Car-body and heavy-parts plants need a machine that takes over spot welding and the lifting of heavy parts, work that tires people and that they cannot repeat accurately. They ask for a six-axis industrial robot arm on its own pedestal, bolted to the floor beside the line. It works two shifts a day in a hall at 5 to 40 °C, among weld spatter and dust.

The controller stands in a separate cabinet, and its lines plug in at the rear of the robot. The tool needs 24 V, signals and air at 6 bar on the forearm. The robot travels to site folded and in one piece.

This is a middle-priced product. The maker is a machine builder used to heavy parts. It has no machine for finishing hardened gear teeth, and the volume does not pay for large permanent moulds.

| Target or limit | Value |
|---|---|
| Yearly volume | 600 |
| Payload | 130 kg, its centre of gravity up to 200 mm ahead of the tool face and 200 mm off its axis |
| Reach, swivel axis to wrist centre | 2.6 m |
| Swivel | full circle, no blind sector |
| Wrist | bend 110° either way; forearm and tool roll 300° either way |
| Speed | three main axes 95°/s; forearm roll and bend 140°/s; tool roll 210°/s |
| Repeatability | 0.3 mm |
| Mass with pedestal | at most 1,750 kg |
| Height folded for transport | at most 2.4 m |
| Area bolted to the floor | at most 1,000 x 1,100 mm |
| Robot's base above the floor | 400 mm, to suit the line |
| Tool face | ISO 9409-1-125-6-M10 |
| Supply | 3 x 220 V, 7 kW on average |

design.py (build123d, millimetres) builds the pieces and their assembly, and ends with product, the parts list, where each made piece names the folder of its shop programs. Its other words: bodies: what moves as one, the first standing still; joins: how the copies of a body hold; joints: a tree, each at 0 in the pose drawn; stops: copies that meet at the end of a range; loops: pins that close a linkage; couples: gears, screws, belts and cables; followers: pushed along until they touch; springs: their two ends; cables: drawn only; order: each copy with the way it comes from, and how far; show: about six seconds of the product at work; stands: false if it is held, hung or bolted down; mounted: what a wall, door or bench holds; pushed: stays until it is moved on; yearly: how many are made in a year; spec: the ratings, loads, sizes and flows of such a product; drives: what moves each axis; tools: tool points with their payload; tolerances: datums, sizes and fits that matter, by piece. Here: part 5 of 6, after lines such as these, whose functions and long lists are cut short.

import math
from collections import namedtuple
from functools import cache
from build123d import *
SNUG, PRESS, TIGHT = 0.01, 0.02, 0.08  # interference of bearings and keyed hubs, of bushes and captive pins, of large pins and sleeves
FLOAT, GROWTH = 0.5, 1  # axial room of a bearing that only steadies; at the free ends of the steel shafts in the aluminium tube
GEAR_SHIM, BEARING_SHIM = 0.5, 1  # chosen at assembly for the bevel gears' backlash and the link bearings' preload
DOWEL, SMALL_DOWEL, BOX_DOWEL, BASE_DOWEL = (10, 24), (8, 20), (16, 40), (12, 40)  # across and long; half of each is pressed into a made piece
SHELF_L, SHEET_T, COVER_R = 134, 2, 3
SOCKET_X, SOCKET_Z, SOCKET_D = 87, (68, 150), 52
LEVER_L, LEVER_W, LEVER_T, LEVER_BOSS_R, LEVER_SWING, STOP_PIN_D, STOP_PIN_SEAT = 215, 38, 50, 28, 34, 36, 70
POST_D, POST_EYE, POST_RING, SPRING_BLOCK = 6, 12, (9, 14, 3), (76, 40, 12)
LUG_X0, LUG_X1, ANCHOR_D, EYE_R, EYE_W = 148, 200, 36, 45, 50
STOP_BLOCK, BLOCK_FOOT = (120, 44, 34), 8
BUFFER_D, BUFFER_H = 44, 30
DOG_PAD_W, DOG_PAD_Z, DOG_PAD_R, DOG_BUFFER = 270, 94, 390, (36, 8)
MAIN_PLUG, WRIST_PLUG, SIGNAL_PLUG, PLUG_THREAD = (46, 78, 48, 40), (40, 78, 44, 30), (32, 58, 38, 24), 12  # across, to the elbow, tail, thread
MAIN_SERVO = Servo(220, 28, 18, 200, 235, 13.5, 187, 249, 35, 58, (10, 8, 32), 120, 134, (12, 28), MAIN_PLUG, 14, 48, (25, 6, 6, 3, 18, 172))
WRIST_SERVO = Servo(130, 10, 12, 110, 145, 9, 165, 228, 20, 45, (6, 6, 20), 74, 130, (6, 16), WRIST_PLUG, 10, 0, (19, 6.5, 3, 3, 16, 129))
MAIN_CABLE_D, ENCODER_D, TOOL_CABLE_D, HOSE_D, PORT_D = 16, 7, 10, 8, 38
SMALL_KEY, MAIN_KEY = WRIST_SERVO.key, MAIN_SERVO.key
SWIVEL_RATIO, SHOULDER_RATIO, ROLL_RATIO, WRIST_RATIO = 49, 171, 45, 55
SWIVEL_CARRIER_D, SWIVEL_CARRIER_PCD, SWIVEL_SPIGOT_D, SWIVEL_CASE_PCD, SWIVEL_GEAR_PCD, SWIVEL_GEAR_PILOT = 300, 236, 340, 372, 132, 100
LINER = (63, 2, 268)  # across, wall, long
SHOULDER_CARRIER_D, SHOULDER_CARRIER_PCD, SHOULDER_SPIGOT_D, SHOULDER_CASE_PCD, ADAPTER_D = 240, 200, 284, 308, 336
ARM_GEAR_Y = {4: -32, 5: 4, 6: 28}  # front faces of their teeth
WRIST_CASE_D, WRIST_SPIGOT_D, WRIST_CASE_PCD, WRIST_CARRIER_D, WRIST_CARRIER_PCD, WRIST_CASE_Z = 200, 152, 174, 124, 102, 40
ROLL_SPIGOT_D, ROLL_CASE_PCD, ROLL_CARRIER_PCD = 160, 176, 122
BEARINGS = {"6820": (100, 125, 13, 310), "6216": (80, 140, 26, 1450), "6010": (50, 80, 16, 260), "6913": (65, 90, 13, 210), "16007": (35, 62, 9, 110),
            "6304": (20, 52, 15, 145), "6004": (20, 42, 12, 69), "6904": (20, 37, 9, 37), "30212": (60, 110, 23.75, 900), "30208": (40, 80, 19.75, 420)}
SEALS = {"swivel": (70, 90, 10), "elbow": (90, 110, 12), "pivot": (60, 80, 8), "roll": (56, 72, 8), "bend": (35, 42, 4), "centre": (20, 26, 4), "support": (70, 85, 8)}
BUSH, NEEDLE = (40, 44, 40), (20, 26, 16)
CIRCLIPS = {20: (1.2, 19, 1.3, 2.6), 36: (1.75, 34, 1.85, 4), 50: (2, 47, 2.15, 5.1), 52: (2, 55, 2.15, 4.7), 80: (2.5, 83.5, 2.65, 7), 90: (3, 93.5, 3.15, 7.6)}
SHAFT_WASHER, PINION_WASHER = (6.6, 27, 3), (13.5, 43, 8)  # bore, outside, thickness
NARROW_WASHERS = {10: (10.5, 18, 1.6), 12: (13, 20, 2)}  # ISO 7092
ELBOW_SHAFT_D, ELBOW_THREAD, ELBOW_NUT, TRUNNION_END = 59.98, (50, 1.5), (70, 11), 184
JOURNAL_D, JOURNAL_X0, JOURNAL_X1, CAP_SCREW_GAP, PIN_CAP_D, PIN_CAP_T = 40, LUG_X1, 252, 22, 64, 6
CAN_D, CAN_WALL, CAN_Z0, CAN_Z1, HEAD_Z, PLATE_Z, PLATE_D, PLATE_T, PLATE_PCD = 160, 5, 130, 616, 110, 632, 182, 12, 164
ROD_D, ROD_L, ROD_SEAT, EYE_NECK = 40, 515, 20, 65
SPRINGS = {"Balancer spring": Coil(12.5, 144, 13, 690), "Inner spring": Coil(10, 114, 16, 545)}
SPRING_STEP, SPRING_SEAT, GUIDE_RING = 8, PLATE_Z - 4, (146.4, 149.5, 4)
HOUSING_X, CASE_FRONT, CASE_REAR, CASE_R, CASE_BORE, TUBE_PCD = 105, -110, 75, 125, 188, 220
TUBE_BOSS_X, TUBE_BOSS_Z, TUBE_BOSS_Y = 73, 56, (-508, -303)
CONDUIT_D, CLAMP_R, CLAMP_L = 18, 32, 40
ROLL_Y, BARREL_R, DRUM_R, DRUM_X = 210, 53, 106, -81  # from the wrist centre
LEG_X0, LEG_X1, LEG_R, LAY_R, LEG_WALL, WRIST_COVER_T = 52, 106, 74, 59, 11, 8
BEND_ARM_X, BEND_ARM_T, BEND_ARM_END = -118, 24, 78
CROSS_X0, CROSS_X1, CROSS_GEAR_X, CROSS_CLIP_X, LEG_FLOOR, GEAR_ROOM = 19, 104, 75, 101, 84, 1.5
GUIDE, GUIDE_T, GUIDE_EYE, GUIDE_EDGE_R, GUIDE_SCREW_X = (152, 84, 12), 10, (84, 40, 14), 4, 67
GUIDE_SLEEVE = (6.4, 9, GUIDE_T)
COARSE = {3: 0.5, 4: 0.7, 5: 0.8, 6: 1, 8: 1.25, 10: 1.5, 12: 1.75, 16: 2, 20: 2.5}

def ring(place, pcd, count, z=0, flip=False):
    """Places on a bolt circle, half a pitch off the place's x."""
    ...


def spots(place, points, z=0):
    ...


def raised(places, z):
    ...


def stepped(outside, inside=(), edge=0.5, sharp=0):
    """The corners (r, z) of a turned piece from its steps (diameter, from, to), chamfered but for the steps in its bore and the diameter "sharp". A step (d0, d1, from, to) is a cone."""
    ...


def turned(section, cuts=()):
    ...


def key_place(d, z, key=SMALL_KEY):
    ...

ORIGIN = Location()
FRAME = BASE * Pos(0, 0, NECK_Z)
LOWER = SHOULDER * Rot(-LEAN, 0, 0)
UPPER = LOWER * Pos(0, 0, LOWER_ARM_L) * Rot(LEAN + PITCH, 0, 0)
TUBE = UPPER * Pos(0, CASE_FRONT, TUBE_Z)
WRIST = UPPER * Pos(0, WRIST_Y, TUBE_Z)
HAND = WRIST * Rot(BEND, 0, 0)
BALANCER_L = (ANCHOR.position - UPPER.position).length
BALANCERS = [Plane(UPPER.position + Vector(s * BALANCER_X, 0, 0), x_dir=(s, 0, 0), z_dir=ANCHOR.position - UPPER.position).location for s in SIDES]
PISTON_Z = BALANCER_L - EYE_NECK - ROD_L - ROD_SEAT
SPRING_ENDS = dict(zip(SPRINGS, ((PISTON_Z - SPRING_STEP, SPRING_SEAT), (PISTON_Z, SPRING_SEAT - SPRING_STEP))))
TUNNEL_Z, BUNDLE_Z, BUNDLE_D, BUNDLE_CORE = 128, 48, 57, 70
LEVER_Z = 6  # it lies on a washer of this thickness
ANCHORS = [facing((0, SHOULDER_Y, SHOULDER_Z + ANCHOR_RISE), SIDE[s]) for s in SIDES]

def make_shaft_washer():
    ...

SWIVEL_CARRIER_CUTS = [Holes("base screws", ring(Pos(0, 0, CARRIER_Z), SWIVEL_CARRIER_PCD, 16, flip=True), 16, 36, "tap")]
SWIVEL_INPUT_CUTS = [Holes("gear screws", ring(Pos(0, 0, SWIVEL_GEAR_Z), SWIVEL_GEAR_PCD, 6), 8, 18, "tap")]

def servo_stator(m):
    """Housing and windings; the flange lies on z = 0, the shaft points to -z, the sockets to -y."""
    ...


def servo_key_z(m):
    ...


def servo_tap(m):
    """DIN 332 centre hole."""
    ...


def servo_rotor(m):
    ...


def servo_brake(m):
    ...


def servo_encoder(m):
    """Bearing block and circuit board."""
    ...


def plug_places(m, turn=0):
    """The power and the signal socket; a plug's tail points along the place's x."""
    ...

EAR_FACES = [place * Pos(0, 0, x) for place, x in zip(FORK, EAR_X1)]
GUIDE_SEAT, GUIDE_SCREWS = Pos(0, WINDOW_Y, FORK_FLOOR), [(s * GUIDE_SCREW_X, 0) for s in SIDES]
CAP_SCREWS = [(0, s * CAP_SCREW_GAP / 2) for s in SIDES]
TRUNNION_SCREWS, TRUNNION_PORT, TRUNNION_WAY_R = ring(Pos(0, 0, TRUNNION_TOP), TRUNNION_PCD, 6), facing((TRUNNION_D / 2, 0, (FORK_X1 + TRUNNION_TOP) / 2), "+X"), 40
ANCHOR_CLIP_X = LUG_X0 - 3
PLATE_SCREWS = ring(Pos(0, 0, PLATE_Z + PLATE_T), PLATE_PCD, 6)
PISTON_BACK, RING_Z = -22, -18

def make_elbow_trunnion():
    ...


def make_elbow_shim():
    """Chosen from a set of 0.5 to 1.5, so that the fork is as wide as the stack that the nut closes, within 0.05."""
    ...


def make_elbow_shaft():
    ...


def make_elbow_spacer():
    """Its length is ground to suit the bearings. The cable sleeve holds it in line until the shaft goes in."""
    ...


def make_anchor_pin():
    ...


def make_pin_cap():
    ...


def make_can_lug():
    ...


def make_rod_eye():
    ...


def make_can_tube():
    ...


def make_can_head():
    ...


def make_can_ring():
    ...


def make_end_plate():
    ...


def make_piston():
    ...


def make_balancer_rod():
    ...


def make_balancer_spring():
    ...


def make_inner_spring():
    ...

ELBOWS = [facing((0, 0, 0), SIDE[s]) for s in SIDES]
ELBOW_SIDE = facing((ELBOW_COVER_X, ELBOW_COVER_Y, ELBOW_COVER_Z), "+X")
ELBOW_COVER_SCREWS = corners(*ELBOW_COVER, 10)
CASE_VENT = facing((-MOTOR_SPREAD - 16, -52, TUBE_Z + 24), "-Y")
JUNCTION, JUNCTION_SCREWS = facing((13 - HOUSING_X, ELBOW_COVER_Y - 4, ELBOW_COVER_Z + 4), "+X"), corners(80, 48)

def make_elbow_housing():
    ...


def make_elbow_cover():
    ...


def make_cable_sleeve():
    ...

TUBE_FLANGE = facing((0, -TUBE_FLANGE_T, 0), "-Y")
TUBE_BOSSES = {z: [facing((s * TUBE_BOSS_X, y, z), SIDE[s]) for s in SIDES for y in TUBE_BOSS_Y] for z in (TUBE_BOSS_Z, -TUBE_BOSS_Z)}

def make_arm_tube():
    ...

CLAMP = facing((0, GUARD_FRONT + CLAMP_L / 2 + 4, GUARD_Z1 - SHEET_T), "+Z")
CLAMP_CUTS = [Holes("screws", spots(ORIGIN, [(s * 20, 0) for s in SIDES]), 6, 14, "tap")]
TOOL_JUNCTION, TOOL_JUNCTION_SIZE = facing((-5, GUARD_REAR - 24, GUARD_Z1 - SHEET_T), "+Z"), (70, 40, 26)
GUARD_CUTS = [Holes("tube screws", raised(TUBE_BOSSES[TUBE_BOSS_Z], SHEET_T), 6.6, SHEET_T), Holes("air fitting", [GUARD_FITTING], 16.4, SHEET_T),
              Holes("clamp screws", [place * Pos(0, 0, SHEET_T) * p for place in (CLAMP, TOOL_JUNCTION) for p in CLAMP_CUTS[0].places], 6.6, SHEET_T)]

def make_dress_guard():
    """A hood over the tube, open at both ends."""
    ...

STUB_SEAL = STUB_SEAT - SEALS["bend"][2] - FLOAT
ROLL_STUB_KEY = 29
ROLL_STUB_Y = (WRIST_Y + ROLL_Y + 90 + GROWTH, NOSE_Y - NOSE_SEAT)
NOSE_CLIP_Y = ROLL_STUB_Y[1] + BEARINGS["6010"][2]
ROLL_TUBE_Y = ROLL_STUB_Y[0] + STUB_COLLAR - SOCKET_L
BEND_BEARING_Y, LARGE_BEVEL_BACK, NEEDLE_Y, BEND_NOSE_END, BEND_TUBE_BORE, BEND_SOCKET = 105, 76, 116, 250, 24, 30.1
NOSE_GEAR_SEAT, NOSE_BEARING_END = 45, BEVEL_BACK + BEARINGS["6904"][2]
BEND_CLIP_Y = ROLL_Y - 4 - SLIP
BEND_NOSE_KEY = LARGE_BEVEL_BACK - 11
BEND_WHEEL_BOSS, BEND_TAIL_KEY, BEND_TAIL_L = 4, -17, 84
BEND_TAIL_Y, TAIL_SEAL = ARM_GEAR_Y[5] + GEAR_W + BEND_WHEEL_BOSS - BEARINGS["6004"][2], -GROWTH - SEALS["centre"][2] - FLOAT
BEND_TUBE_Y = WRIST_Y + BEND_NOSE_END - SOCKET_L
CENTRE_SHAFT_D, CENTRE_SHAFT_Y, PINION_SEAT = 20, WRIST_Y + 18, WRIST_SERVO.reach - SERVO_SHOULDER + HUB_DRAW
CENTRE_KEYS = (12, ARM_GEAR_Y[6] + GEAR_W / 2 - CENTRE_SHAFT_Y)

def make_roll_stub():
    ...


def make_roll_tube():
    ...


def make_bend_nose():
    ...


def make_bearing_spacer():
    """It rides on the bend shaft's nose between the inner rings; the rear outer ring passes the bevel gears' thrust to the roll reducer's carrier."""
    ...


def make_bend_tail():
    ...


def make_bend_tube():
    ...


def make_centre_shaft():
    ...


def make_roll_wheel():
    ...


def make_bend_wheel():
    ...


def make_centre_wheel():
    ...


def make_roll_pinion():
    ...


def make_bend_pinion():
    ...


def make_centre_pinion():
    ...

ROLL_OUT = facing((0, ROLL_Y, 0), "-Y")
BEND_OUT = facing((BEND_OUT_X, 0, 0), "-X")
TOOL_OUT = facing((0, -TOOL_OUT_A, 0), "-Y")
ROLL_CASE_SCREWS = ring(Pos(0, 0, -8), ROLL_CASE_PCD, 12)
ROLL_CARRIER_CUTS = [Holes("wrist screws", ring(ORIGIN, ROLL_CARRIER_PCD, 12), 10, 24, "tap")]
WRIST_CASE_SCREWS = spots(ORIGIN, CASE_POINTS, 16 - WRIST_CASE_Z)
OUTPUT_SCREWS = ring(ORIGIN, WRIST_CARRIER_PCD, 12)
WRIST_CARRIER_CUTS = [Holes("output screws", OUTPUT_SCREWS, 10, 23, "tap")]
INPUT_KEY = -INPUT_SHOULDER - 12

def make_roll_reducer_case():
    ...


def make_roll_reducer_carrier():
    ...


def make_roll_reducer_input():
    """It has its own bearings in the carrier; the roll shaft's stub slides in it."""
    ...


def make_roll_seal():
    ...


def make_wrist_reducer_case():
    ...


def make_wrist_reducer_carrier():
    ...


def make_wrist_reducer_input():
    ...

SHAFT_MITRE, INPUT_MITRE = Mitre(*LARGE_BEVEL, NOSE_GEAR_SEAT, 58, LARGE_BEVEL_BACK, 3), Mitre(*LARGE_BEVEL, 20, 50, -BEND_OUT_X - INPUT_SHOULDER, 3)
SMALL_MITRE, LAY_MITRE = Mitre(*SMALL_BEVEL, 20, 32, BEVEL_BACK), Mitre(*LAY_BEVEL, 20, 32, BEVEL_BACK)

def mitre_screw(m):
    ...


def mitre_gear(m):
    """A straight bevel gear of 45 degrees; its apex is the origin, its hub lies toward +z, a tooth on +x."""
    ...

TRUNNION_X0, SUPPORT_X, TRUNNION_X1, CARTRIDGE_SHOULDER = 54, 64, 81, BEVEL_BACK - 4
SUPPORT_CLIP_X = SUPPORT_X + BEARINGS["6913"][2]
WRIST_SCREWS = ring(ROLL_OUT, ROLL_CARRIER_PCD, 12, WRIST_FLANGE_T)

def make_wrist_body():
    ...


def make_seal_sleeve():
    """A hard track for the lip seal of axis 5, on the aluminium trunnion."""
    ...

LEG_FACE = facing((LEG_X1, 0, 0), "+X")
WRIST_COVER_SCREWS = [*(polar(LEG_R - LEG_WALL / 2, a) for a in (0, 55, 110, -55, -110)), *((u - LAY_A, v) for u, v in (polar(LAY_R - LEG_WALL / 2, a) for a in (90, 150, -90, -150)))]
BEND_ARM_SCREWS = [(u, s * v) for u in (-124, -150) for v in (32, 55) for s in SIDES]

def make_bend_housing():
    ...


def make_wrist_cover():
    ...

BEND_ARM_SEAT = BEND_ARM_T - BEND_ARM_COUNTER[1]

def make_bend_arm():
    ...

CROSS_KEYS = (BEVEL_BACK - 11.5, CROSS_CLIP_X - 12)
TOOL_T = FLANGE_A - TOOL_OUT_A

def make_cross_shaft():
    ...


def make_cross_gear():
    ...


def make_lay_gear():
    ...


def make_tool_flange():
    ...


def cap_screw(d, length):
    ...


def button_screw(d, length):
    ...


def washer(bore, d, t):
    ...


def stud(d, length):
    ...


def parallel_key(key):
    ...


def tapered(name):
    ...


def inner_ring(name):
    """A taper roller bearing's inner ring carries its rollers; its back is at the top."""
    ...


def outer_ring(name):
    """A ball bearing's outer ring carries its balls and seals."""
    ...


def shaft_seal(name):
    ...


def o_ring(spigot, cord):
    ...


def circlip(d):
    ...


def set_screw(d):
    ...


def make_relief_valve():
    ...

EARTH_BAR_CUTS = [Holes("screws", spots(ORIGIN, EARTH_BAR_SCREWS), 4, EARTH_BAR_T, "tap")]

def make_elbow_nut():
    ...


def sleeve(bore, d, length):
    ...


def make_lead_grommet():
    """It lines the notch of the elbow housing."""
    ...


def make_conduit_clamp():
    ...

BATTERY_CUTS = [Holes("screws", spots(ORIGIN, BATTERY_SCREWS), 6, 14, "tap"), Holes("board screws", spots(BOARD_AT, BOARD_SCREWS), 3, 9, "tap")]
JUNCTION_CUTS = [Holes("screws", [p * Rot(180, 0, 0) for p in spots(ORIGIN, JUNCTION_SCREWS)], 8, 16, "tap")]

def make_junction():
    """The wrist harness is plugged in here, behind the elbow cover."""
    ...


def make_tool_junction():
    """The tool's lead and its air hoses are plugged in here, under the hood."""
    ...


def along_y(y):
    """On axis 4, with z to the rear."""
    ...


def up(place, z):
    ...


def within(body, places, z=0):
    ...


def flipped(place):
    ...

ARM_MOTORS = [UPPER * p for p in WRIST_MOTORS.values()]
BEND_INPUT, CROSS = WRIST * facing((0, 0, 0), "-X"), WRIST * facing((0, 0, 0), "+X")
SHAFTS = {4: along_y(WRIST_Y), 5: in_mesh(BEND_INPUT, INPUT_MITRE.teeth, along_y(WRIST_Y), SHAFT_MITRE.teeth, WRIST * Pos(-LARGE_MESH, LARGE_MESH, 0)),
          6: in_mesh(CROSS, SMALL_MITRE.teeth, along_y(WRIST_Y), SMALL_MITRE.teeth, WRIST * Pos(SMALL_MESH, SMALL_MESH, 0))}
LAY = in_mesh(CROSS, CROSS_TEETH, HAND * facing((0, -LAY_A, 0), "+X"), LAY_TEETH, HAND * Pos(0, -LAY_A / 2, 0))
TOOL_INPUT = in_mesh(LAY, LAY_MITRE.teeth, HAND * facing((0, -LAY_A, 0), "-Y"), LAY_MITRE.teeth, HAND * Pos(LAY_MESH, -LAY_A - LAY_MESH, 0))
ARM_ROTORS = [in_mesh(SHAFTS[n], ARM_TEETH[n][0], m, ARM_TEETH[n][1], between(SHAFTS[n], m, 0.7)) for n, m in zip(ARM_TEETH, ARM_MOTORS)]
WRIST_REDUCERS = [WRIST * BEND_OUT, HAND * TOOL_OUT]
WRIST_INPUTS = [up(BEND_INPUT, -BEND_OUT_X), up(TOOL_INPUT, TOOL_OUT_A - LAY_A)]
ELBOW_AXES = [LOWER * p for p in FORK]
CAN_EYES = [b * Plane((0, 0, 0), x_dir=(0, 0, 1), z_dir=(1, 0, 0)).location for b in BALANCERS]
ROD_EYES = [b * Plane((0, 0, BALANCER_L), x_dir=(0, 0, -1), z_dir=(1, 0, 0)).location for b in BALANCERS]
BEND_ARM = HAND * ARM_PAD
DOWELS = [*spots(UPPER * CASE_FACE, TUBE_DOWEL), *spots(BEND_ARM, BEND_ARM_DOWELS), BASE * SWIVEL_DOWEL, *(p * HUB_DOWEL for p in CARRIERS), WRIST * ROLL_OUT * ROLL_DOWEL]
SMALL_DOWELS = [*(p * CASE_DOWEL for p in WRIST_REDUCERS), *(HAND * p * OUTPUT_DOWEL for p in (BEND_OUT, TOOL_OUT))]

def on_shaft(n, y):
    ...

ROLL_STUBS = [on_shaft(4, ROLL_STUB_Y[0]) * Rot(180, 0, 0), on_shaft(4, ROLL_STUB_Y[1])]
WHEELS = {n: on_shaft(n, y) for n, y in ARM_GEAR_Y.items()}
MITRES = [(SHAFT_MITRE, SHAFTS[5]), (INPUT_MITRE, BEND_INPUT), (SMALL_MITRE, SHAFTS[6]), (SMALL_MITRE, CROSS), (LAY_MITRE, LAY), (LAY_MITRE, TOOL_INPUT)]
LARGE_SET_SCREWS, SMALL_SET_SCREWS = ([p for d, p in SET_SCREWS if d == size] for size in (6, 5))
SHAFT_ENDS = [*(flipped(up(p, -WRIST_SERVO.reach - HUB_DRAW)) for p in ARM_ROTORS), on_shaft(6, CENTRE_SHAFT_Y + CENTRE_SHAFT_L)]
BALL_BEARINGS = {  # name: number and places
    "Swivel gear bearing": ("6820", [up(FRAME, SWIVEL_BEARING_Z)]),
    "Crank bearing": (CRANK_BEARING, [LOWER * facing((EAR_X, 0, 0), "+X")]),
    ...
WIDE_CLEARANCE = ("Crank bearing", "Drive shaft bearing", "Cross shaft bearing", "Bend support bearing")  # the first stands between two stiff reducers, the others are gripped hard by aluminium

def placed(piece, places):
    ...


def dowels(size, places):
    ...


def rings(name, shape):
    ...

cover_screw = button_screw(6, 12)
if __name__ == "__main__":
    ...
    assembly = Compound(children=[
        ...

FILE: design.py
        *placed(button_screw(6, 20), spots(LOWER * GUIDE_SEAT, GUIDE_SCREWS, GUIDE_T + 1.6)),  # Guide screw
        # elbow and balancers
        *placed(make_elbow_trunnion(), ELBOW_AXES),  # Elbow trunnion
        LOWER * EAR_FACES[1] * make_elbow_shim(),  # Elbow shim-1
        ELBOW_AXES[0] * make_elbow_shaft(),  # Elbow shaft-1
        ELBOW_AXES[0] * make_elbow_spacer(),  # Elbow spacer-1
        up(ELBOW_AXES[1], TRUNNION_END) * make_elbow_nut(),  # Elbow nut-1
        *placed(cap_screw(10, 25), [p for a in ELBOW_AXES for p in within(a, TRUNNION_SCREWS, -11)]),  # Trunnion screw
        *placed(shaft_seal("elbow"), [flipped(up(p, HOUSING_X)) for p in ELBOW_AXES]),  # Elbow seal
        *placed(make_anchor_pin(), within(FRAME, ANCHORS)),  # Anchor pin
        *placed(circlip(ANCHOR_D), within(FRAME, ANCHORS, ANCHOR_CLIP_X)),  # Anchor circlip
        *placed(make_pin_cap(), [up(p, JOURNAL_X1) for p in ELBOW_AXES]),  # Pin cap
        *placed(cap_screw(8, 20), [p for j in ELBOW_AXES for p in spots(j, CAP_SCREWS, JOURNAL_X1 + PIN_CAP_T)]),  # Pin cap screw
        *placed(make_can_lug(), CAN_EYES),  # Can lug
        *placed(make_can_head(), BALANCERS),  # Can head
        *placed(make_can_tube(), [up(b, CAN_Z0) for b in BALANCERS]),  # Can tube
        *placed(make_can_ring(), BALANCERS),  # Can ring
        *placed(make_end_plate(), BALANCERS),  # End plate
        *placed(cap_screw(6, 20), [p for b in BALANCERS for p in within(b, PLATE_SCREWS, -2)]),  # End plate screw
        *placed(make_balancer_spring(), raised(BALANCERS, SPRING_ENDS["Balancer spring"][0])),  # Balancer spring
        *placed(make_inner_spring(), raised(BALANCERS, SPRING_ENDS["Inner spring"][0])),  # Inner spring
        *placed(make_piston(), [up(b, PISTON_Z) for b in BALANCERS]),  # Piston
        *placed(sleeve(*GUIDE_RING), raised(BALANCERS, PISTON_Z + RING_Z)),  # Guide ring
        *placed(cap_screw(20, 55), [flipped(up(b, PISTON_Z)) for b in BALANCERS]),  # Piston screw
        *placed(make_balancer_rod(), [up(b, PISTON_Z + ROD_SEAT) for b in BALANCERS]),  # Balancer rod
        *placed(stud(20, 60), [up(b, BALANCER_L - EYE_NECK + 25) for b in BALANCERS]),  # Rod stud
        *placed(make_rod_eye(), ROD_EYES),  # Rod eye
        *placed(turned(stepped([(BUSH[1] + PRESS, 0, BUSH[2])], [(BUSH[0] + 0.04, 0, BUSH[2])])), [*(up(p, -BUSH[2] / 2) for p in CAN_EYES + ROD_EYES), *(up(b, PLATE_Z + PLATE_T - BUSH[2]) for b in BALANCERS)]),  # Bush
        # upper arm
        UPPER * make_elbow_housing(),  # Elbow housing-1
        UPPER * ELBOWS[0] * make_cable_sleeve(),  # Cable sleeve-1
        UPPER * ELBOW_SIDE * make_elbow_cover(),  # Elbow cover-1
        *placed(cover_screw, spots(UPPER * ELBOW_SIDE, ELBOW_COVER_SCREWS, SHEET_T)),  # Elbow cover screw
        UPPER * CASE_VENT * make_relief_valve(),  # Relief valve-1
        UPPER * make_lead_grommet(),  # Lead grommet-1
        UPPER * JUNCTION * make_junction(),  # Wrist junction-1
        *placed(cap_screw(8, 25), within(UPPER * JUNCTION * Rot(180, 0, 0), spots(ORIGIN, JUNCTION_SCREWS), 13)),  # Junction screw
        *placed(servo_stator(WRIST_SERVO), ARM_MOTORS),  # Wrist motor stator
        *placed(servo_rotor(WRIST_SERVO), ARM_ROTORS),  # Wrist motor rotor
        *placed(servo_brake(WRIST_SERVO), ARM_MOTORS),  # Wrist motor brake
        *placed(servo_encoder(WRIST_SERVO), ARM_MOTORS),  # Wrist motor encoder
        *placed(cap_screw(8, 30), [p for m in ARM_MOTORS for p in ring(m, WRIST_SERVO.pcd, 4, WRIST_SERVO.flange)]),  # Wrist motor screw
        *placed(parallel_key(SMALL_KEY), [p * key_place(WRIST_SERVO.shaft, servo_key_z(WRIST_SERVO)) for p in ARM_ROTORS]),  # Wrist motor key
        up(ARM_ROTORS[0], ARM_GEAR_Y[4] - CASE_REAR) * make_roll_pinion(),  # Roll pinion-1
        up(ARM_ROTORS[1], ARM_GEAR_Y[5] - CASE_REAR) * make_bend_pinion(),  # Bend pinion-1
        up(ARM_ROTORS[2], ARM_GEAR_Y[6] - CASE_REAR) * make_centre_pinion(),  # Centre pinion-1
        *placed(make_shaft_washer(), SHAFT_ENDS),  # Shaft washer
        *placed(button_screw(6, 16), raised(SHAFT_ENDS, SHAFT_WASHER[2])),  # Shaft screw
        TUBE * make_arm_tube(),  # Arm tube-1
        *placed(washer(13, 24, 2.5), ring(TUBE * TUBE_FLANGE, TUBE_PCD, 12)),  # Tube washer
        *placed(cap_screw(12, 50), ring(TUBE * TUBE_FLANGE, TUBE_PCD, 12, 2.5)),  # Tube screw
        along_y(NOSE_CLIP_Y) * circlip(BEARINGS["6010"][1]),  # Tube circlip-1
        along_y(ROLL_STUB_Y[1] - SEALS["roll"][2] - FLOAT) * shaft_seal("roll"),  # Roll shaft seal-1
        along_y(ROLL_STUB_Y[1] + STUB_SEAL) * shaft_seal("bend"),  # Bend shaft seal-1
        along_y(BEND_TAIL_Y + TAIL_SEAL) * shaft_seal("centre"),  # Centre shaft seal-1
        *dowels(DOWEL, DOWELS),  # Dowel
        *dowels(SMALL_DOWEL, SMALL_DOWELS),  # Small dowel
        TUBE * make_dress_guard(),  # Dress guard-1
        TUBE * CLAMP * make_conduit_clamp(),  # Conduit clamp-1
        TUBE * TOOL_JUNCTION * make_tool_junction(),  # Tool junction-1
        *placed(cover_screw, within(TUBE, GUARD_CUTS[2].places)),  # Clamp screw
        *placed(cover_screw, within(TUBE, TUBE_BOSSES[TUBE_BOSS_Z], SHEET_T)),  # Guard screw
        WHEELS[4] * make_roll_wheel(),  # Roll wheel-1
        WHEELS[5] * make_bend_wheel(),  # Bend wheel-1
        WHEELS[6] * make_centre_wheel(),  # Centre wheel-1
        *placed(make_roll_stub(), ROLL_STUBS),  # Roll stub
        on_shaft(4, ROLL_TUBE_Y) * make_roll_tube(),  # Roll tube-1
        *placed(parallel_key(SMALL_KEY), [p * key_place(50, ROLL_STUB_KEY) for p in ROLL_STUBS]),  # Roll shaft key
        SHAFTS[5] * make_bend_nose(),  # Bend nose-1
        on_shaft(5, BEND_TUBE_Y) * make_bend_tube(),  # Bend tube-1
        up(SHAFTS[5], BEND_CLIP_Y) * circlip(BEARINGS["6010"][0]),  # Bend shaft circlip-1
        SHAFTS[5] * make_bearing_spacer(),  # Bearing spacer-1
        up(SHAFTS[5], NEEDLE_Y) * sleeve(NEEDLE[0] + 0.03, *NEEDLE[1:]),  # Needle bearing-1
        on_shaft(5, BEND_TAIL_Y) * make_bend_tail(),  # Bend tail-1
        *placed(parallel_key(SMALL_KEY), [SHAFTS[5] * key_place(NOSE_GEAR_SEAT, BEND_NOSE_KEY), on_shaft(5, BEND_TAIL_Y) * key_place(35, BEND_TAIL_KEY)]),  # Bend shaft key
        on_shaft(6, CENTRE_SHAFT_Y) * make_centre_shaft(),  # Centre shaft-1
        *placed(parallel_key(SMALL_KEY), [on_shaft(6, CENTRE_SHAFT_Y) * key_place(CENTRE_SHAFT_D, z) for z in CENTRE_KEYS]),  # Centre shaft key
        # wrist
        WRIST * ROLL_OUT * make_roll_reducer_case(),  # Roll reducer case-1
        WRIST * ROLL_OUT * make_roll_reducer_carrier(),  # Roll reducer carrier-1
        flipped(up(SHAFTS[4], ROLL_Y)) * make_roll_reducer_input(),  # Roll reducer input-1
        WRIST * ROLL_OUT * make_roll_seal(),  # Roll seal-1
        up(WRIST * ROLL_OUT, -50) * o_ring(ROLL_SPIGOT_D, 2),  # Roll O-ring-1
        *placed(cap_screw(8, 35), within(WRIST * ROLL_OUT, ROLL_CASE_SCREWS, -9)),  # Roll case screw
        WRIST * make_wrist_body(),  # Wrist body-1
        *placed(washer(*NARROW_WASHERS[10]), within(WRIST, WRIST_SCREWS)),  # Wrist body washer
        *placed(cap_screw(10, 40), within(WRIST, WRIST_SCREWS, NARROW_WASHERS[10][2])),  # Wrist body screw
        SHAFTS[5] * mitre_gear(SHAFT_MITRE),  # Bend shaft bevel gear-1
        BEND_INPUT * mitre_gear(INPUT_MITRE),  # Bend input bevel gear-1
        *placed(mitre_gear(SMALL_MITRE), [SHAFTS[6], CROSS]),  # Small bevel gear
        *placed(mitre_gear(LAY_MITRE), [LAY, TOOL_INPUT]),  # Lay bevel gear
        up(SHAFTS[5], SHAFT_MITRE.seat - GEAR_SHIM) * washer(NOSE_GEAR_SEAT + 0.1, 55, GEAR_SHIM),  # Large gear shim-1
        *placed(washer(20.1, 28, GEAR_SHIM), [up(p, m.seat - GEAR_SHIM) for m, p in MITRES[1:]]),  # Gear shim
        *placed(set_screw(6), LARGE_SET_SCREWS),  # Large set screw
        *placed(set_screw(5), SMALL_SET_SCREWS),  # Set screw
        *placed(make_wrist_reducer_case(), WRIST_REDUCERS),  # Wrist reducer case
        *placed(make_wrist_reducer_carrier(), [HAND * BEND_OUT, HAND * TOOL_OUT]),  # Wrist reducer carrier
        *placed(make_wrist_reducer_input(), WRIST_INPUTS),  # Wrist reducer input
        *placed(parallel_key(SMALL_KEY), [p * key_place(20, INPUT_KEY) for p in WRIST_INPUTS]),  # Input key
        *placed(o_ring(WRIST_SPIGOT_D, 2), [up(p, -49) for p in WRIST_REDUCERS]),  # Wrist O-ring
        *placed(cap_screw(8, 30), [p for r in WRIST_REDUCERS for p in within(r, WRIST_CASE_SCREWS)]),  # Wrist case screw
        *placed(make_cross_shaft(), [CROSS, LAY]),  # Cross shaft
        *placed(parallel_key(SMALL_KEY), [p * key_place(20, z) for p in (CROSS, LAY) for z in CROSS_KEYS]),  # Cross shaft key
        *placed(circlip(BEARINGS["6304"][1]), [up(p, CROSS_GEAR_X) for p in (CROSS, LAY)]),  # Circlip
        *placed(circlip(BEARINGS["6304"][0]), [up(p, CROSS_CLIP_X) for p in (CROSS, LAY)]),  # Gear circlip
        up(CROSS, SUPPORT_CLIP_X) * circlip(BEARINGS["6913"][1]),  # Support circlip-1
        CROSS * make_seal_sleeve(),  # Seal sleeve-1
        up(CROSS, SUPPORT_X - SEALS["support"][2] - FLOAT) * shaft_seal("support"),  # Support seal-1
        CROSS * make_cross_gear(),  # Cross gear-1
        LAY * make_lay_gear(),  # Lay gear-1
        HAND * make_bend_housing(),  # Bend housing-1
        HAND * LEG_FACE * make_wrist_cover(),  # Wrist cover-1
        *placed(cap_screw(5, 12), spots(HAND * LEG_FACE, WRIST_COVER_SCREWS, WRIST_COVER_T - 4)),  # Wrist cover screw
        BEND_ARM * make_bend_arm(),  # Bend arm-1
        *placed(washer(10.5, 20, 2), within(BEND_ARM, OUTPUT_SCREWS, BEND_ARM_T - 12)),  # Bend carrier washer
        *placed(cap_screw(10, 30), within(BEND_ARM, OUTPUT_SCREWS, BEND_ARM_T - 10)),  # Bend carrier screw
        *placed(washer(*NARROW_WASHERS[12]), spots(BEND_ARM, BEND_ARM_SCREWS, BEND_ARM_SEAT)),  # Bend arm washer
        *placed(cap_screw(12, 35), spots(BEND_ARM, BEND_ARM_SCREWS, BEND_ARM_SEAT + NARROW_WASHERS[12][2])),  # Bend arm screw
        HAND * TOOL_OUT * make_tool_flange(),  # Tool flange-1
        *placed(cap_screw(10, 25), within(HAND * TOOL_OUT, OUTPUT_SCREWS, TOOL_T - 11)),  # Tool flange screw
        # bearings
        *rings("Swivel gear bearing", inner_ring),  # Swivel gear bearing inner ring
        *rings("Swivel gear bearing", outer_ring),  # Swivel gear bearing outer ring
        *rings("Crank bearing", inner_ring),  # Crank bearing inner ring
        *rings("Crank bearing", outer_ring),  # Crank bearing outer ring
        *rings("Drive shaft bearing", inner_ring),  # Drive shaft bearing inner ring
        *rings("Drive shaft bearing", outer_ring),  # Drive shaft bearing outer ring
        *rings("Bend shaft bearing", inner_ring),  # Bend shaft bearing inner ring
        *rings("Bend shaft bearing", outer_ring),  # Bend shaft bearing outer ring
        *rings("Centre shaft bearing", inner_ring),  # Centre shaft bearing inner ring
        *rings("Centre shaft bearing", outer_ring),  # Centre shaft bearing outer ring
        *rings("Centre nose bearing", inner_ring),  # Centre nose bearing inner ring
        *rings("Centre nose bearing", outer_ring),  # Centre nose bearing outer ring
        *rings("Cross shaft bearing", inner_ring),  # Cross shaft bearing inner ring
        *rings("Cross shaft bearing", outer_ring),  # Cross shaft bearing outer ring
        *rings("Bend support bearing", inner_ring),  # Bend support bearing inner ring
        *rings("Bend support bearing", outer_ring),  # Bend support bearing outer ring
        *rings("Elbow bearing", inner_ring),  # Elbow bearing inner ring
        *rings("Elbow bearing", outer_ring),  # Elbow bearing outer ring
        *rings("Link bearing", inner_ring),  # Link bearing inner ring
        *rings("Link bearing", outer_ring),  # Link bearing outer ring
    ])


# ================================================================ product
WHITE, BLUE, BLACK, OLIVE, STEEL = "white paint", "#0b4fa8 paint", "black paint", "#2c3527 paint", "steel"
S235, S355, DC01, GEAR_STEEL, ALLOY, C45 = "mild steel S235", "structural steel S355", "steel DC01", "case-hardening steel 16MnCr5", "alloy steel 42CrMo4", "steel C45"
IRON, DUCTILE, A356, WROUGHT, SHAFTING = "cast iron", "ductile iron", "aluminium A356", "aluminium 6061-T6", "hardened shaft steel"
URETHANE = "TPU"  # polyurethane, 95 Shore A
ACETAL, EPDM = "acetal (POM)", "rubber EPDM"
MADE = {
    "Floor plate": (S235, WHITE), "Pedestal wall": (S235, WHITE), "Pedestal side": (S235, WHITE), "Pedestal top": (S235, WHITE), "Base": (IRON, BLUE), "Connector box": (DUCTILE, BLUE),
    "Connector panel": (DC01, BLACK), "Guard shelf": (DC01, BLUE), "Stop keeper": (S235, BLACK), "Cable tube": (S355, STEEL), "Swivel gear": (GEAR_STEEL, STEEL),
    "Swivel pinion": (GEAR_STEEL, STEEL), "Swivel frame": (DUCTILE, WHITE), "Front cover": (DC01, BLACK), "Nameplate": ("brass C260", "brass"), "Battery board": ("FR4", "green plastic"),
    "Stop block": (URETHANE, "#f0b400 plastic"),
    "Motor adapter": (IRON, WHITE), "Lower arm": (DUCTILE, WHITE), "Crank": (DUCTILE, WHITE), "Link": (DUCTILE, BLUE), "Link pin": (ALLOY, WHITE), "Pin sleeve": (ALLOY, WHITE),
    "Elbow trunnion": (ALLOY, "blackened steel"), "Anchor pin": (ALLOY, WHITE), "Pin cap": (C45, WHITE), "Can lug": (S355, WHITE), "Can head": (S355, WHITE),
    "Can tube": (S355, WHITE), "Can ring": (S355, WHITE), "End plate": (C45, WHITE), **dict.fromkeys(SPRINGS, ("spring steel", "blackened steel")), "Piston": (IRON, STEEL),
    "Balancer rod": (SHAFTING, "chrome"), "Rod eye": (S355, WHITE), "Elbow housing": (A356, WHITE), "Cable sleeve": (S355, "blackened steel"), "Elbow cover": (DC01, BLACK),
    "Roll pinion": (GEAR_STEEL, STEEL), "Bend pinion": (GEAR_STEEL, STEEL), "Centre pinion": (GEAR_STEEL, STEEL), "Arm tube": (A356, WHITE), "Dress guard": (DC01, "#2b2726 paint"),
    "Roll wheel": (GEAR_STEEL, STEEL), "Bend wheel": (GEAR_STEEL, STEEL), "Centre wheel": (GEAR_STEEL, STEEL), "Roll stub": (S355, STEEL), "Roll tube": (S355, STEEL),
    "Bend nose": (S355, STEEL), "Bend tube": (S355, STEEL), "Bend tail": (S355, STEEL), "Centre shaft": (SHAFTING, STEEL), "Wrist body": (A356, WHITE), "Cross shaft": (ALLOY, STEEL),
    "Cross gear": (GEAR_STEEL, STEEL), "Lay gear": (GEAR_STEEL, STEEL), "Bend housing": (A356, WHITE), "Wrist cover": (WROUGHT, WHITE), "Bend arm": (WROUGHT, WHITE),
    "Tool flange": (C45, "blackened steel"), "Stop lever": (S355, BLUE), "Stop pin": (ALLOY, "blackened steel"), "Bearing spacer": (S355, STEEL), "Pinion washer": (ALLOY, STEEL),
    "Shaft washer": (ALLOY, STEEL), "Elbow shaft": (ALLOY, "blackened steel"), "Elbow spacer": (S355, STEEL), "Spring block": (S235, BLACK), "Stop spring": ("spring steel", "blackened steel"),
    "Swivel pointer": (DC01, "zinc steel"), "Panel gasket": (EPDM, "black rubber"), "Cable liner": ("HDPE", "black plastic"), "Frame bracket": (S235, BLACK), "Arm bracket": (S235, BLACK),
    "Window guide": (ACETAL, "black plastic"), "Elbow shim": (DC01, "blackened steel"), "Seal sleeve": (ALLOY, STEEL), "Type plate": (WROUGHT, "aluminium"), "Switch cam": (S235, "blackened steel")}

# The A356 castings come from the foundry in temper T6. Fixed faces of a grease room that have no O-ring (motor flanges, hubs, tube flange, wrist body,
# wrist cover, the base's seat) are laid in anaerobic flange sealant. Every screw and stud but those of the sheet covers and the earth goes in with medium
# thread lock, which also seals the holes that run through into a grease room. Cap screws are of class 10.9, and the washers on aluminium are hardened to 300 HV
STANDARD = {
    "Base washer": "ISO7089 M20", "Base bolt": "ISO4017 M20x75", "Base dowel": "ISO2338 12x40", "Box screw": "ISO4762 M16x45", "Box side screw": "ISO4762 M10x16", "Keeper screw": "ISO4762 M6x16",
    **dict.fromkeys(("Panel screw", "Shelf screw", "Front cover screw", "Battery screw", "Elbow cover screw", "Guard screw", "Clamp screw", "Pointer screw"), "ISO7380 M6x12"), "Nameplate screw": "ISO7380 M4x8",
    "Earth screw": "ISO4762 M6x12", "Earth bar screw": "ISO7380 M4x8", **dict.fromkeys(("Harness clamp screw", "Frame junction screw"), "ISO4762 M6x20"),
    "Spring block screw": "ISO7380 M6x16", "Dog buffer screw": "ISO7380 M6x16", "Pinion screw": "ISO4762 M12x30",
    "Bracket screw": "ISO4762 M6x16", "Band clamp screw": "ISO4762 M6x40", "Band clamp nut": "ISO4032 M6", "Guide screw": "ISO7380 M6x20", "Guide washer": "ISO7089 M6", "Tube washer": "ISO7089 M12",
    "Type plate screw": "ISO7380 M4x8", "Ear screw": "ISO4762 M8x12", "Cam screw": "ISO4762 M6x16",
    "Input gear screw": "ISO4762 M12x45", "Shaft screw": "ISO7380 M6x16", "Large set screw": "ISO4026 M6x6", "Set screw": "ISO4026 M5x5",
    "Board screw": "ISO4762 M3x8", "Stop block washer": "ISO7089 M8", "Junction screw": "ISO4762 M8x25",
    "Swivel carrier screw": "ISO4762 M16x60", "Swivel case screw": "ISO4762 M12x60", "Swivel gear screw": "ISO4762 M8x35", "Stop block screw": "ISO4762 M8x25",
    "Cheek screw": "ISO4762 M16x25", "Main motor screw": "ISO4762 M12x40", "Hub screw": "ISO4762 M16x110", "Adapter screw": "ISO4762 M12x80", "Link pin screw": "ISO4762 M16x40",
    "Trunnion screw": "ISO4762 M10x25", "Pin cap screw": "ISO4762 M8x20", "End plate screw": "ISO4762 M6x20", "Piston screw": "ISO4762 M20x55", "Rod stud": "ROD M20x60",
    "Wrist motor screw": "ISO4762 M8x30", "Tube screw": "ISO4762 M12x50", "Dowel": "ISO2338 10x24", "Roll case screw": "ISO4762 M8x35", "Wrist body screw": "ISO4762 M10x40",
    "Small dowel": "ISO2338 8x20", "Bend carrier washer": "ISO7089 M10",
    "Wrist case screw": "ISO4762 M8x30", "Wrist cover screw": "ISO4762 M5x12", "Bend carrier screw": "ISO4762 M10x30", "Bend arm screw": "ISO4762 M12x35", "Tool flange screw": "ISO4762 M10x25"}
PAINTED_OVER = ("Adapter screw", "End plate screw", "Pin cap screw", "Tube screw", "Roll case screw", "Wrist body screw", "Wrist case screw", "Wrist cover screw", "Bend carrier screw",
                "Bend arm screw", "Link pin screw", "Bend carrier washer", "Tube washer")
BLACKENED = ("Cheek screw", "Box side screw", "Trunnion screw", "Tool flange screw", "Keeper screw", "Spring block screw", "Bracket screw", "Cam screw", "Main motor screw", "Wrist motor screw")
# The shafts of motors 1 and 4 to 6 stand in grease rooms, so the motors are ordered with their maker's lip seal
MAIN_MOTOR = "AC servo motor 220 square, 5.5 kW, 26 N m rated, 75 N m peak, 3000 rpm at most, rated at 2000, with lip-sealed shaft, 24 V holding brake 45 N m and absolute encoder"
WRIST_MOTOR = "AC servo motor 130 square, 2 kW, 9.5 N m rated, 28 N m peak, 3000 rpm at most, rated at 2000, with lip-sealed shaft, 24 V holding brake 16 N m and absolute encoder"
SWIVEL_REDUCER = f"hollow cycloidal reducer with main bearings, {SWIVEL_RATIO} to 1, 3900 N m, tilting moment 20000 N m"
SHOULDER_REDUCER = f"cycloidal reducer with main bearings and input gear, {SHOULDER_RATIO} to 1, 3900 N m, tilting moment 7000 N m"
ROLL_REDUCER = f"hollow cycloidal reducer with main bearings, {ROLL_RATIO} to 1, 800 N m, tilting moment 2000 N m, sealed with its grease"
WRIST_REDUCER = f"cycloidal reducer with main bearings, {WRIST_RATIO} to 1, 800 N m, tilting moment 2000 N m"


def threads(cuts):
    return [thread(c.d, c.pitch or COARSE[c.d], 0, -c.depth, False, p) for c in cuts for p in c.places]


def thread(d, pitch, z0, z1, male=True, place=ORIGIN):
    return {"male": male, "d": d, "pitch": pitch, "from": tuple(up(place, z0).position), "to": tuple(up(place, z1).position)}


def receptacles(m):
    return [thread(plug[3], 1.5, 0, PLUG_THREAD, place=place) for place, plug in zip(plug_places(m), (m.plug, SIGNAL_PLUG))]


def unit(name, grams, finish=STEEL, material="steel", **more):
    return {"bought": name, "grams": grams, "finish": finish, "material": material, **more}


def bearing_pieces():
    for name, (number, _) in BALL_BEARINGS.items():
        bore, outside, w, grams = BEARINGS[number]
        sold = f"single-row taper roller bearing {number}" if tapered(number) else f"sealed deep groove ball bearing {number}" + " C4" * (name in WIDE_CLEARANCE)
        for part, share in (("inner", 0.45), ("outer", 0.55)):
            yield f"{name} {part} ring", unit(f"{sold}, {bore} x {outside} x {w}", round(grams * share), "ground steel", "bearing steel 100Cr6")


def seal_piece(name, grams, kind="A"):
    return unit("rotary shaft seal {} x {} x {}, type {}, nbr".format(*SEALS[name], kind), grams, "black rubber", "rubber")


def o_ring_piece(spigot, cord):
    return unit(f"O-ring {spigot - 1.6 * cord:.0f} x {cord}, nbr", 6, "black rubber", "rubber NBR")


def mitre_piece(m, grams):
    return unit(f"stock mitre gear, module {m.module}, {m.teeth} teeth, case-hardened and ground, finished to bore {m.bore} with keyway and tapped hub", grams, material=GEAR_STEEL, threads=threads([mitre_screw(m)]))


def circlip_piece(d, grams):
    t, root, *_ = CIRCLIPS[d]
    return unit(f"{'shaft circlip DIN 471' if root < d else 'bore circlip DIN 472'} {d} x {t}", grams, "blackened steel", "spring steel", flexible=True)


def socket_piece(poles, finish="chrome"):
    return unit(f"circular panel connector, shell 36, with a key of its own, {poles}", 220, finish, "aluminium", threads=[thread(SOCKET_D, 1.5, 0, -22)])


def narrow_washer_piece(d, grams):
    return unit("plain washer, small series, ISO 7092, {} x {} x {}, 300 HV".format(*NARROW_WASHERS[d]), grams, WHITE)


def shim_piece(bore, d, t, grams):
    return unit(f"shim ring {bore} x {d} x {t}, steel, DIN 988", grams)


BOUGHT = {
    "Main motor stator": unit(MAIN_MOTOR, 19500, BLACK, threads=receptacles(MAIN_SERVO)), "Main motor rotor": unit(MAIN_MOTOR, 9000, threads=threads([servo_tap(MAIN_SERVO)])),
    "Main motor brake": unit(MAIN_MOTOR, 3000), "Main motor encoder": unit(MAIN_MOTOR, 200, "green plastic"),
    "Wrist motor stator": unit(WRIST_MOTOR, 6800, BLACK, threads=receptacles(WRIST_SERVO)), "Wrist motor rotor": unit(WRIST_MOTOR, 2800, threads=threads([servo_tap(WRIST_SERVO)])),
    "Wrist motor brake": unit(WRIST_MOTOR, 1200), "Wrist motor encoder": unit(WRIST_MOTOR, 200, "green plastic"),
    "Swivel reducer case": unit(SWIVEL_REDUCER, 36000, WHITE), "Swivel reducer carrier": unit(SWIVEL_REDUCER, 42000, threads=threads(SWIVEL_CARRIER_CUTS)),
    "Swivel reducer input": unit(SWIVEL_REDUCER, 4000, threads=threads(SWIVEL_INPUT_CUTS)),
    "Shoulder reducer case": unit(SHOULDER_REDUCER, 18000, WHITE), "Shoulder reducer carrier": unit(SHOULDER_REDUCER, 27000), "Shoulder reducer input": unit(SHOULDER_REDUCER, 1100),
    "Roll reducer case": unit(ROLL_REDUCER, 3800, WHITE), "Roll reducer carrier": unit(ROLL_REDUCER, 6500, threads=threads(ROLL_CARRIER_CUTS)), "Roll reducer input": unit(ROLL_REDUCER, 600),
    "Wrist reducer case": unit(WRIST_REDUCER, 4200, WHITE), "Wrist reducer carrier": unit(WRIST_REDUCER, 4500, threads=threads(WRIST_CARRIER_CUTS)), "Wrist reducer input": unit(WRIST_REDUCER, 300),
    "Bend shaft bevel gear": mitre_piece(SHAFT_MITRE, 480), "Bend input bevel gear": mitre_piece(INPUT_MITRE, 500), "Small bevel gear": mitre_piece(SMALL_MITRE, 150),
    "Lay bevel gear": mitre_piece(LAY_MITRE, 145),
    **dict(bearing_pieces()),
    "Bush": unit("wrapped composite bush {} x {} x {}".format(*BUSH), 80, "bronze", "steel, bronze and PTFE"),
    "Cable tube seal": seal_piece("swivel", 55), "Input seal": seal_piece("pivot", 39), "Link seal": seal_piece("pivot", 39), "Elbow seal": seal_piece("elbow", 80),
    "Roll shaft seal": seal_piece("roll", 27), "Bend shaft seal": seal_piece("bend", 3, "G"), "Centre shaft seal": seal_piece("centre", 2, "G"), "Support seal": seal_piece("support", 32),
    "Roll seal": unit("V-ring seal for a shaft of 144, nbr", 30, "black rubber", "rubber NBR"),
    "Swivel O-ring": o_ring_piece(SWIVEL_SPIGOT_D, 3), "Shoulder O-ring": o_ring_piece(SHOULDER_SPIGOT_D, 3), "Roll O-ring": o_ring_piece(ROLL_SPIGOT_D, 2), "Wrist O-ring": o_ring_piece(WRIST_SPIGOT_D, 2),
    "Main motor key": unit("parallel key DIN6885 A 10 x 8 x 32, steel C45", 19),
    **dict.fromkeys(("Wrist motor key", "Roll shaft key", "Bend shaft key", "Centre shaft key", "Input key", "Cross shaft key"), unit("parallel key DIN6885 A 6 x 6 x 20, steel C45", 5)),
    "Circlip": circlip_piece(52, 8), "Support circlip": circlip_piece(90, 36), "Gear circlip": circlip_piece(20, 1.3), "Stop pin circlip": circlip_piece(STOP_PIN_D, 5),
    "Anchor circlip": circlip_piece(ANCHOR_D, 5), "Bend shaft circlip": circlip_piece(50, 10), "Tube circlip": circlip_piece(80, 22),
    "Box dowel": unit("hardened dowel pin ISO 8734, {} m6 x {}".format(*BOX_DOWEL), 62, "ground steel", "bearing steel 100Cr6"),
    "Stop lever washer": unit(f"washer for clevis pins ISO 8738, {STOP_PIN_D} x 50 x {LEVER_Z}", 44, "zinc steel"),
    "Wrist body washer": narrow_washer_piece(10, 2.1), "Bend arm washer": narrow_washer_piece(12, 2.8),
    "Link shim": shim_piece(28, 40, BEARING_SHIM, 5), "Large gear shim": shim_piece(NOSE_GEAR_SEAT, 55, GEAR_SHIM, 3), "Gear shim": shim_piece(20, 28, GEAR_SHIM, 1),
    "Needle bearing": unit("drawn-cup needle roller bearing HK2016, {} x {} x {}".format(*NEEDLE), 19, material="bearing steel 100Cr6"),  # its needles run on the hardened centre shaft
    "Elbow nut": unit("slotted lock nut KM10, M50x1.5", 140, "blackened steel", threads=[thread(*ELBOW_THREAD, 0, ELBOW_NUT[1], False)]),
    "Guide ring": unit("slit piston guide ring of PTFE and bronze, 4 x 1.55, for a bore of 150", 9, "bronze", "PTFE", flexible=True),
    "Spring post": unit("anchor post with an eye for tension springs, M6", 6, "blackened steel", threads=[thread(POST_D, COARSE[POST_D], 0, -10)]),
    "Stop block sleeve": unit(f"steel spacer sleeve 8.4 x 12 x {BLOCK_FOOT}", 4, "zinc steel"),
    "Guide sleeve": unit("steel spacer sleeve {} x {} x {}".format(*GUIDE_SLEEVE), 2.5, "zinc steel"),
    "Pin nipple": unit("flush grease nipple DIN 3405 M8x1", 3, "zinc steel", "zinc steel", threads=[thread(8, 1, 0, -5.5)]),
    "Grease plug": unit("screw plug DIN908 M10x1, steel, hexagon socket 5", 7, WHITE, threads=[thread(10, 1, 0, -8)]),
    "Relief valve": unit("grease relief valve M10x1, opens at 0.1 bar", 7, "zinc steel", "zinc steel", threads=[thread(10, 1, 0, -6)]),
    "Band clamp": unit("split clamp block with rubber inserts for five lines of 8 to 18", 65, "black plastic", "PA6"),
    "Dog buffer": unit("polyurethane stop pad {} x {} on a steel washer, counterbored for M6".format(*DOG_BUFFER), 14, "#e0b010 plastic", "polyurethane"),
    "Lower harness clamp": unit(f"split harness clamp on a foot, rubber insert for a bundle of {BUNDLE_D}", 180, "black plastic", "PA6"),
    "Upper harness clamp": unit(f"split harness clamp with a flange, for a conduit of {LINER[0]}, rubber insert for a bundle of {BUNDLE_D}", 70, "black plastic", "PA6"),
    "Earth bar": unit("brass earth bar with screw terminals", 430, "brass", "brass", threads=threads(EARTH_BAR_CUTS)), "Earth lug": unit("bare tubular cable lug for 6 mm2, eye 6.4", 3, "copper", "copper"),
    "Buffer": unit(f"polyurethane stop buffer {BUFFER_D} x {BUFFER_H}, stud M8", 60, "#e0b010 plastic", "polyurethane", threads=[thread(8, 1.25, 0, -16)]),
    "Grease nipple": unit("cone-head grease nipple M10x1", 6, "zinc steel", "zinc steel", threads=[thread(10, 1, 0, -5.5)]),
    "Air fitting": unit("bulkhead push-in air fitting M16x1.5 for hose 8", 60, "black plastic", "brass", threads=[thread(16, 1.5, 0, -18)]),
    "Air fitting nut": unit("brass lock nut for bulkhead fittings M16x1.5", 10, "brass", "brass", threads=[thread(16, 1.5, -SHEET_T, -SHEET_T - 5, False)]),
    "Main power socket": socket_piece("7 poles of 80 A and 4 of 13 A, 600 V"), "Arm power socket": socket_piece("4 poles of 80 A, 9 of 35 A and 8 of 13 A, 600 V"),
    "Encoder socket": socket_piece("52 poles of 5 A, shielded"), "Tool socket": socket_piece("22 poles of 5 A, 250 V", OLIVE),
    "Socket nut": unit(f"ring nut M{SOCKET_D}x1.5 for panel connectors", 20, "chrome", "aluminium", threads=[thread(SOCKET_D, 1.5, -SHEET_T, -SHEET_T - 6, False)]),
    "Main power plug": unit("circular elbow plug, shell 32, keyed, motor and brake, 600 V, 80 A", 260, OLIVE, "aluminium", threads=[thread(MAIN_PLUG[3], 1.5, 0, PLUG_THREAD + 2, False)]),
    "Wrist power plug": unit("circular elbow plug, shell 24, keyed, motor and brake, 600 V, 46 A", 160, OLIVE, "aluminium", threads=[thread(WRIST_PLUG[3], 1.5, 0, PLUG_THREAD + 2, False)]),
    "Frame junction": unit("modular connector block, keyed inserts: 3 for motor and brake, 600 V, 80 A, and 3 for encoders", 380, "grey plastic", "PA6"),
    "Tool junction": unit("tool connector block, keyed, 22 poles of 5 A, with a push-in air distributor for hose 8", 110, "black plastic", "PA6", threads=threads(CLAMP_CUTS)),
    "Signal plug": unit("circular elbow plug, shell 20, keyed, encoder, 17 pins", 100, OLIVE, "aluminium", threads=[thread(SIGNAL_PLUG[3], 1.5, 0, PLUG_THREAD + 2, False)]),
    "Wrist junction": unit("rectangular connector block, keyed, 24 power and 42 signal poles, 500 V, 35 A", 420, "grey plastic", "PA6", threads=threads(JUNCTION_CUTS)),
    "Cable bush": unit(f"slit rubber lead-through bush for a hole of {PORT_D}, cables of {MAIN_CABLE_D} and {ENCODER_D}", 18, "black rubber", "rubber NBR"),
    "Lead grommet": unit("self-adhesive rubber grommet strip 17 x 3, cut to 150", 9, "black rubber", "rubber EPDM"),
    "Conduit clamp": unit(f"dress-pack clamp with rubber insert for conduit of {CONDUIT_D}", 130, "black plastic", "PA6", threads=threads(CLAMP_CUTS)),
    "Encoder battery": unit("lithium battery pack 3.6 V 8 Ah with protection, in its holder", 220, "black plastic", "ABS", threads=threads(BATTERY_CUTS))}


def c(name, *numbers):
    """Copies of a piece: c("Pin", 2) is Pin-2, c("Pin", 1, 4) is Pin-1 to Pin-4."""
    first, last = (numbers[0], numbers[-1]) if numbers else (1, 1)
    return [f"{name}-{k}" for k in range(first, last + 1)]


def each(k, *names):
    return [f"{name}-{k}" for name in names]


def nth(name, k, count):
    """The k-th set of so many copies."""
    return c(name, (k - 1) * count + 1, k * count)


def inner(name, *numbers):
    return c(f"{name} inner ring", *numbers)


def outer(name, *numbers):
    return c(f"{name} outer ring", *numbers)


def bearing(name, k=1):
    return inner(name, k) + outer(name, k)


def motor_case(size, k, plug):
    return [*each(k, *(f"{size} motor {part}" for part in ("stator", "brake", "encoder"))), *nth(f"{size} motor screw", k, 4), f"{size} power plug-{k}", f"Signal plug-{plug}"]


def band_clamp(k):
    return [f"Band clamp-{k}", *nth("Band clamp screw", k, 2), *(nth("Band clamp nut", k, 2) if k < 3 else [])]


PINIONS = {1: "Roll pinion-1", 2: "Bend pinion-1", 3: "Centre pinion-1"}
GREASE, PIVOT_PARTS = ("Grease nipple", "Grease plug"), ("Link pin", "Pin nipple", "Link shim", "Pin sleeve", "Link pin screw")
BODIES = {
    "base": c("Base"),
    "stop lever": ["Stop lever-1", "Spring post-2"],
    "swivel frame": [*each(1, "Swivel frame", "Swivel reducer case", "Swivel O-ring", "Cable tube seal", "Front cover", "Encoder battery", "Nameplate", "Stop block"), *outer("Swivel gear bearing"),
                     *c("Swivel case screw", 1, 16), *c("Front cover screw", 1, 4), *c("Battery screw", 1, 2), *c("Nameplate screw", 1, 4), "Buffer-1",
                     *c("Dog buffer", 1, 2), *c("Dog buffer screw", 1, 2), *band_clamp(1), *each(1, "Frame bracket", "Cable liner"), *c("Bracket screw", 1, 3),
                     *c("Stop block sleeve", 1, 2), *c("Stop block washer", 1, 2), *c("Stop block screw", 1, 2), *c("Frame junction screw", 1, 2),
                     *c("Cheek screw", 1, 4), *(x for k in (1, 2, 3) for x in motor_case("Main", k, k)), *c("Shoulder reducer case", 1, 2), *c("Shoulder O-ring", 1, 4), *c("Motor adapter", 1, 2),
                     *c("Adapter screw", 1, 32), *c("Input seal", 1, 2), *c("Grease nipple", 2, 3), *c("Grease plug", 1, 3), *c("Anchor pin", 1, 2), *c("Anchor circlip", 1, 2), *c("Cable bush", 1, 2),
                     *each(1, "Battery board", "Upper harness clamp", "Frame junction"), *c("Board screw", 1, 4), *c("Harness clamp screw", 3, 4)],
    "swivel gear": [*each(1, "Swivel gear", "Swivel reducer input"), *c("Swivel gear screw", 1, 6), *inner("Swivel gear bearing")],
    "rotor 1": each(1, "Main motor rotor", "Main motor key", "Swivel pinion", "Pinion washer", "Pinion screw"),
    **{f"rotor {k}": [*each(k, "Main motor rotor", "Main motor key"), *each(k - 1, "Shoulder reducer input", "Input gear screw")] for k in (2, 3)},
    "lower arm": [*each(1, "Lower arm", "Shoulder reducer carrier"), *nth("Hub screw", 1, 12), *outer("Crank bearing"), *c("Buffer", 2, 3), *c("Elbow trunnion", 1, 2), *c("Trunnion screw", 1, 12),
                  *band_clamp(2), *each(1, "Arm bracket", "Window guide", "Elbow shim", "Type plate", "Switch cam"), *c("Bracket screw", 4, 5), *c("Guide screw", 1, 2),
                  *c("Guide sleeve", 1, 2), *c("Guide washer", 1, 2), *c("Type plate screw", 1, 4), *c("Ear screw", 1, 2), *c("Cam screw", 1, 2),
                  *inner("Elbow bearing", 1, 2), *c("Pin cap", 1, 2), *c("Pin cap screw", 1, 4), *each(1, "Elbow shaft", "Elbow spacer", "Elbow nut"), *each(8, *GREASE), "Dowel-5"],
    "crank": ["Crank-1", *each(1, *PIVOT_PARTS), "Shoulder reducer carrier-2", *nth("Hub screw", 2, 12), *inner("Crank bearing"), "Buffer-4", "Dowel-6", *inner("Link bearing", 1, 2)],
    "link": ["Link-1", *outer("Link bearing", 1, 4), *c("Link seal", 1, 4)],
    **{f"balancer can {k}": [*each(k, "Can lug", "Can head", "Can tube", "Can ring", "End plate", *SPRINGS, "Bush"), f"Bush-{k + 4}", *nth("End plate screw", k, 6)] for k in (1, 2)},
    **{f"balancer rod {k}": [*each(k, "Balancer rod", "Piston", "Guide ring", "Piston screw", "Rod stud", "Rod eye"), f"Bush-{k + 2}"] for k in (1, 2)},
    "upper arm": [*each(1, "Elbow housing", "Cable sleeve", "Elbow cover", "Lead grommet", "Wrist junction", "Arm tube", "Dowel", "Dress guard", "Conduit clamp", "Roll reducer case", "Roll O-ring"), *outer("Elbow bearing", 1, 2),
                  *c("Elbow seal", 1, 2), *each(2, *PIVOT_PARTS), *inner("Link bearing", 3, 4), *c("Elbow cover screw", 1, 4), *each(4, *GREASE),
                  *c("Air fitting", 3, 4), "Air fitting nut-1", "Tool junction-1", *c("Clamp screw", 1, 4), *c("Junction screw", 1, 4),
                  *(x for k in (1, 2, 3) for x in motor_case("Wrist", k, k + 3)), *c("Tube screw", 1, 12), *c("Guard screw", 1, 4), *c("Roll case screw", 1, 12), *outer("Drive shaft bearing", 1),
                  *outer("Centre shaft bearing", 2), *band_clamp(3), *each(1, "Relief valve", "Tube circlip", "Roll shaft seal"), *c("Tube washer", 1, 12)],
    **{f"rotor {k + 3}": [*each(k, "Wrist motor rotor", "Wrist motor key", "Shaft washer", "Shaft screw"), pinion] for k, pinion in PINIONS.items()},
    "roll shaft": [*each(1, "Roll tube", "Roll wheel", "Roll reducer input", "Bend shaft seal"), "Large set screw-3", *c("Roll stub", 1, 2), *c("Roll shaft key", 1, 2), *inner("Drive shaft bearing", 1), *outer("Bend shaft bearing")],
    "bend shaft": [*each(1, "Bend tube", "Bend nose", "Bend tail", "Bend wheel", "Bend shaft bevel gear", "Large gear shim", "Large set screw", "Bend shaft circlip", "Bearing spacer", "Needle bearing"), "Set screw-5",
                   "Centre shaft seal-1", *c("Bend shaft key", 1, 2), *inner("Drive shaft bearing", 2, 3), *inner("Bend shaft bearing"), *outer("Centre shaft bearing", 1), *outer("Centre nose bearing")],
    "centre shaft": [*each(1, "Centre shaft", "Centre wheel", "Small bevel gear", "Set screw"), "Gear shim-2", *each(4, "Shaft washer", "Shaft screw"), *c("Centre shaft key", 1, 2),
                     *inner("Centre shaft bearing", 1, 2), *inner("Centre nose bearing")],
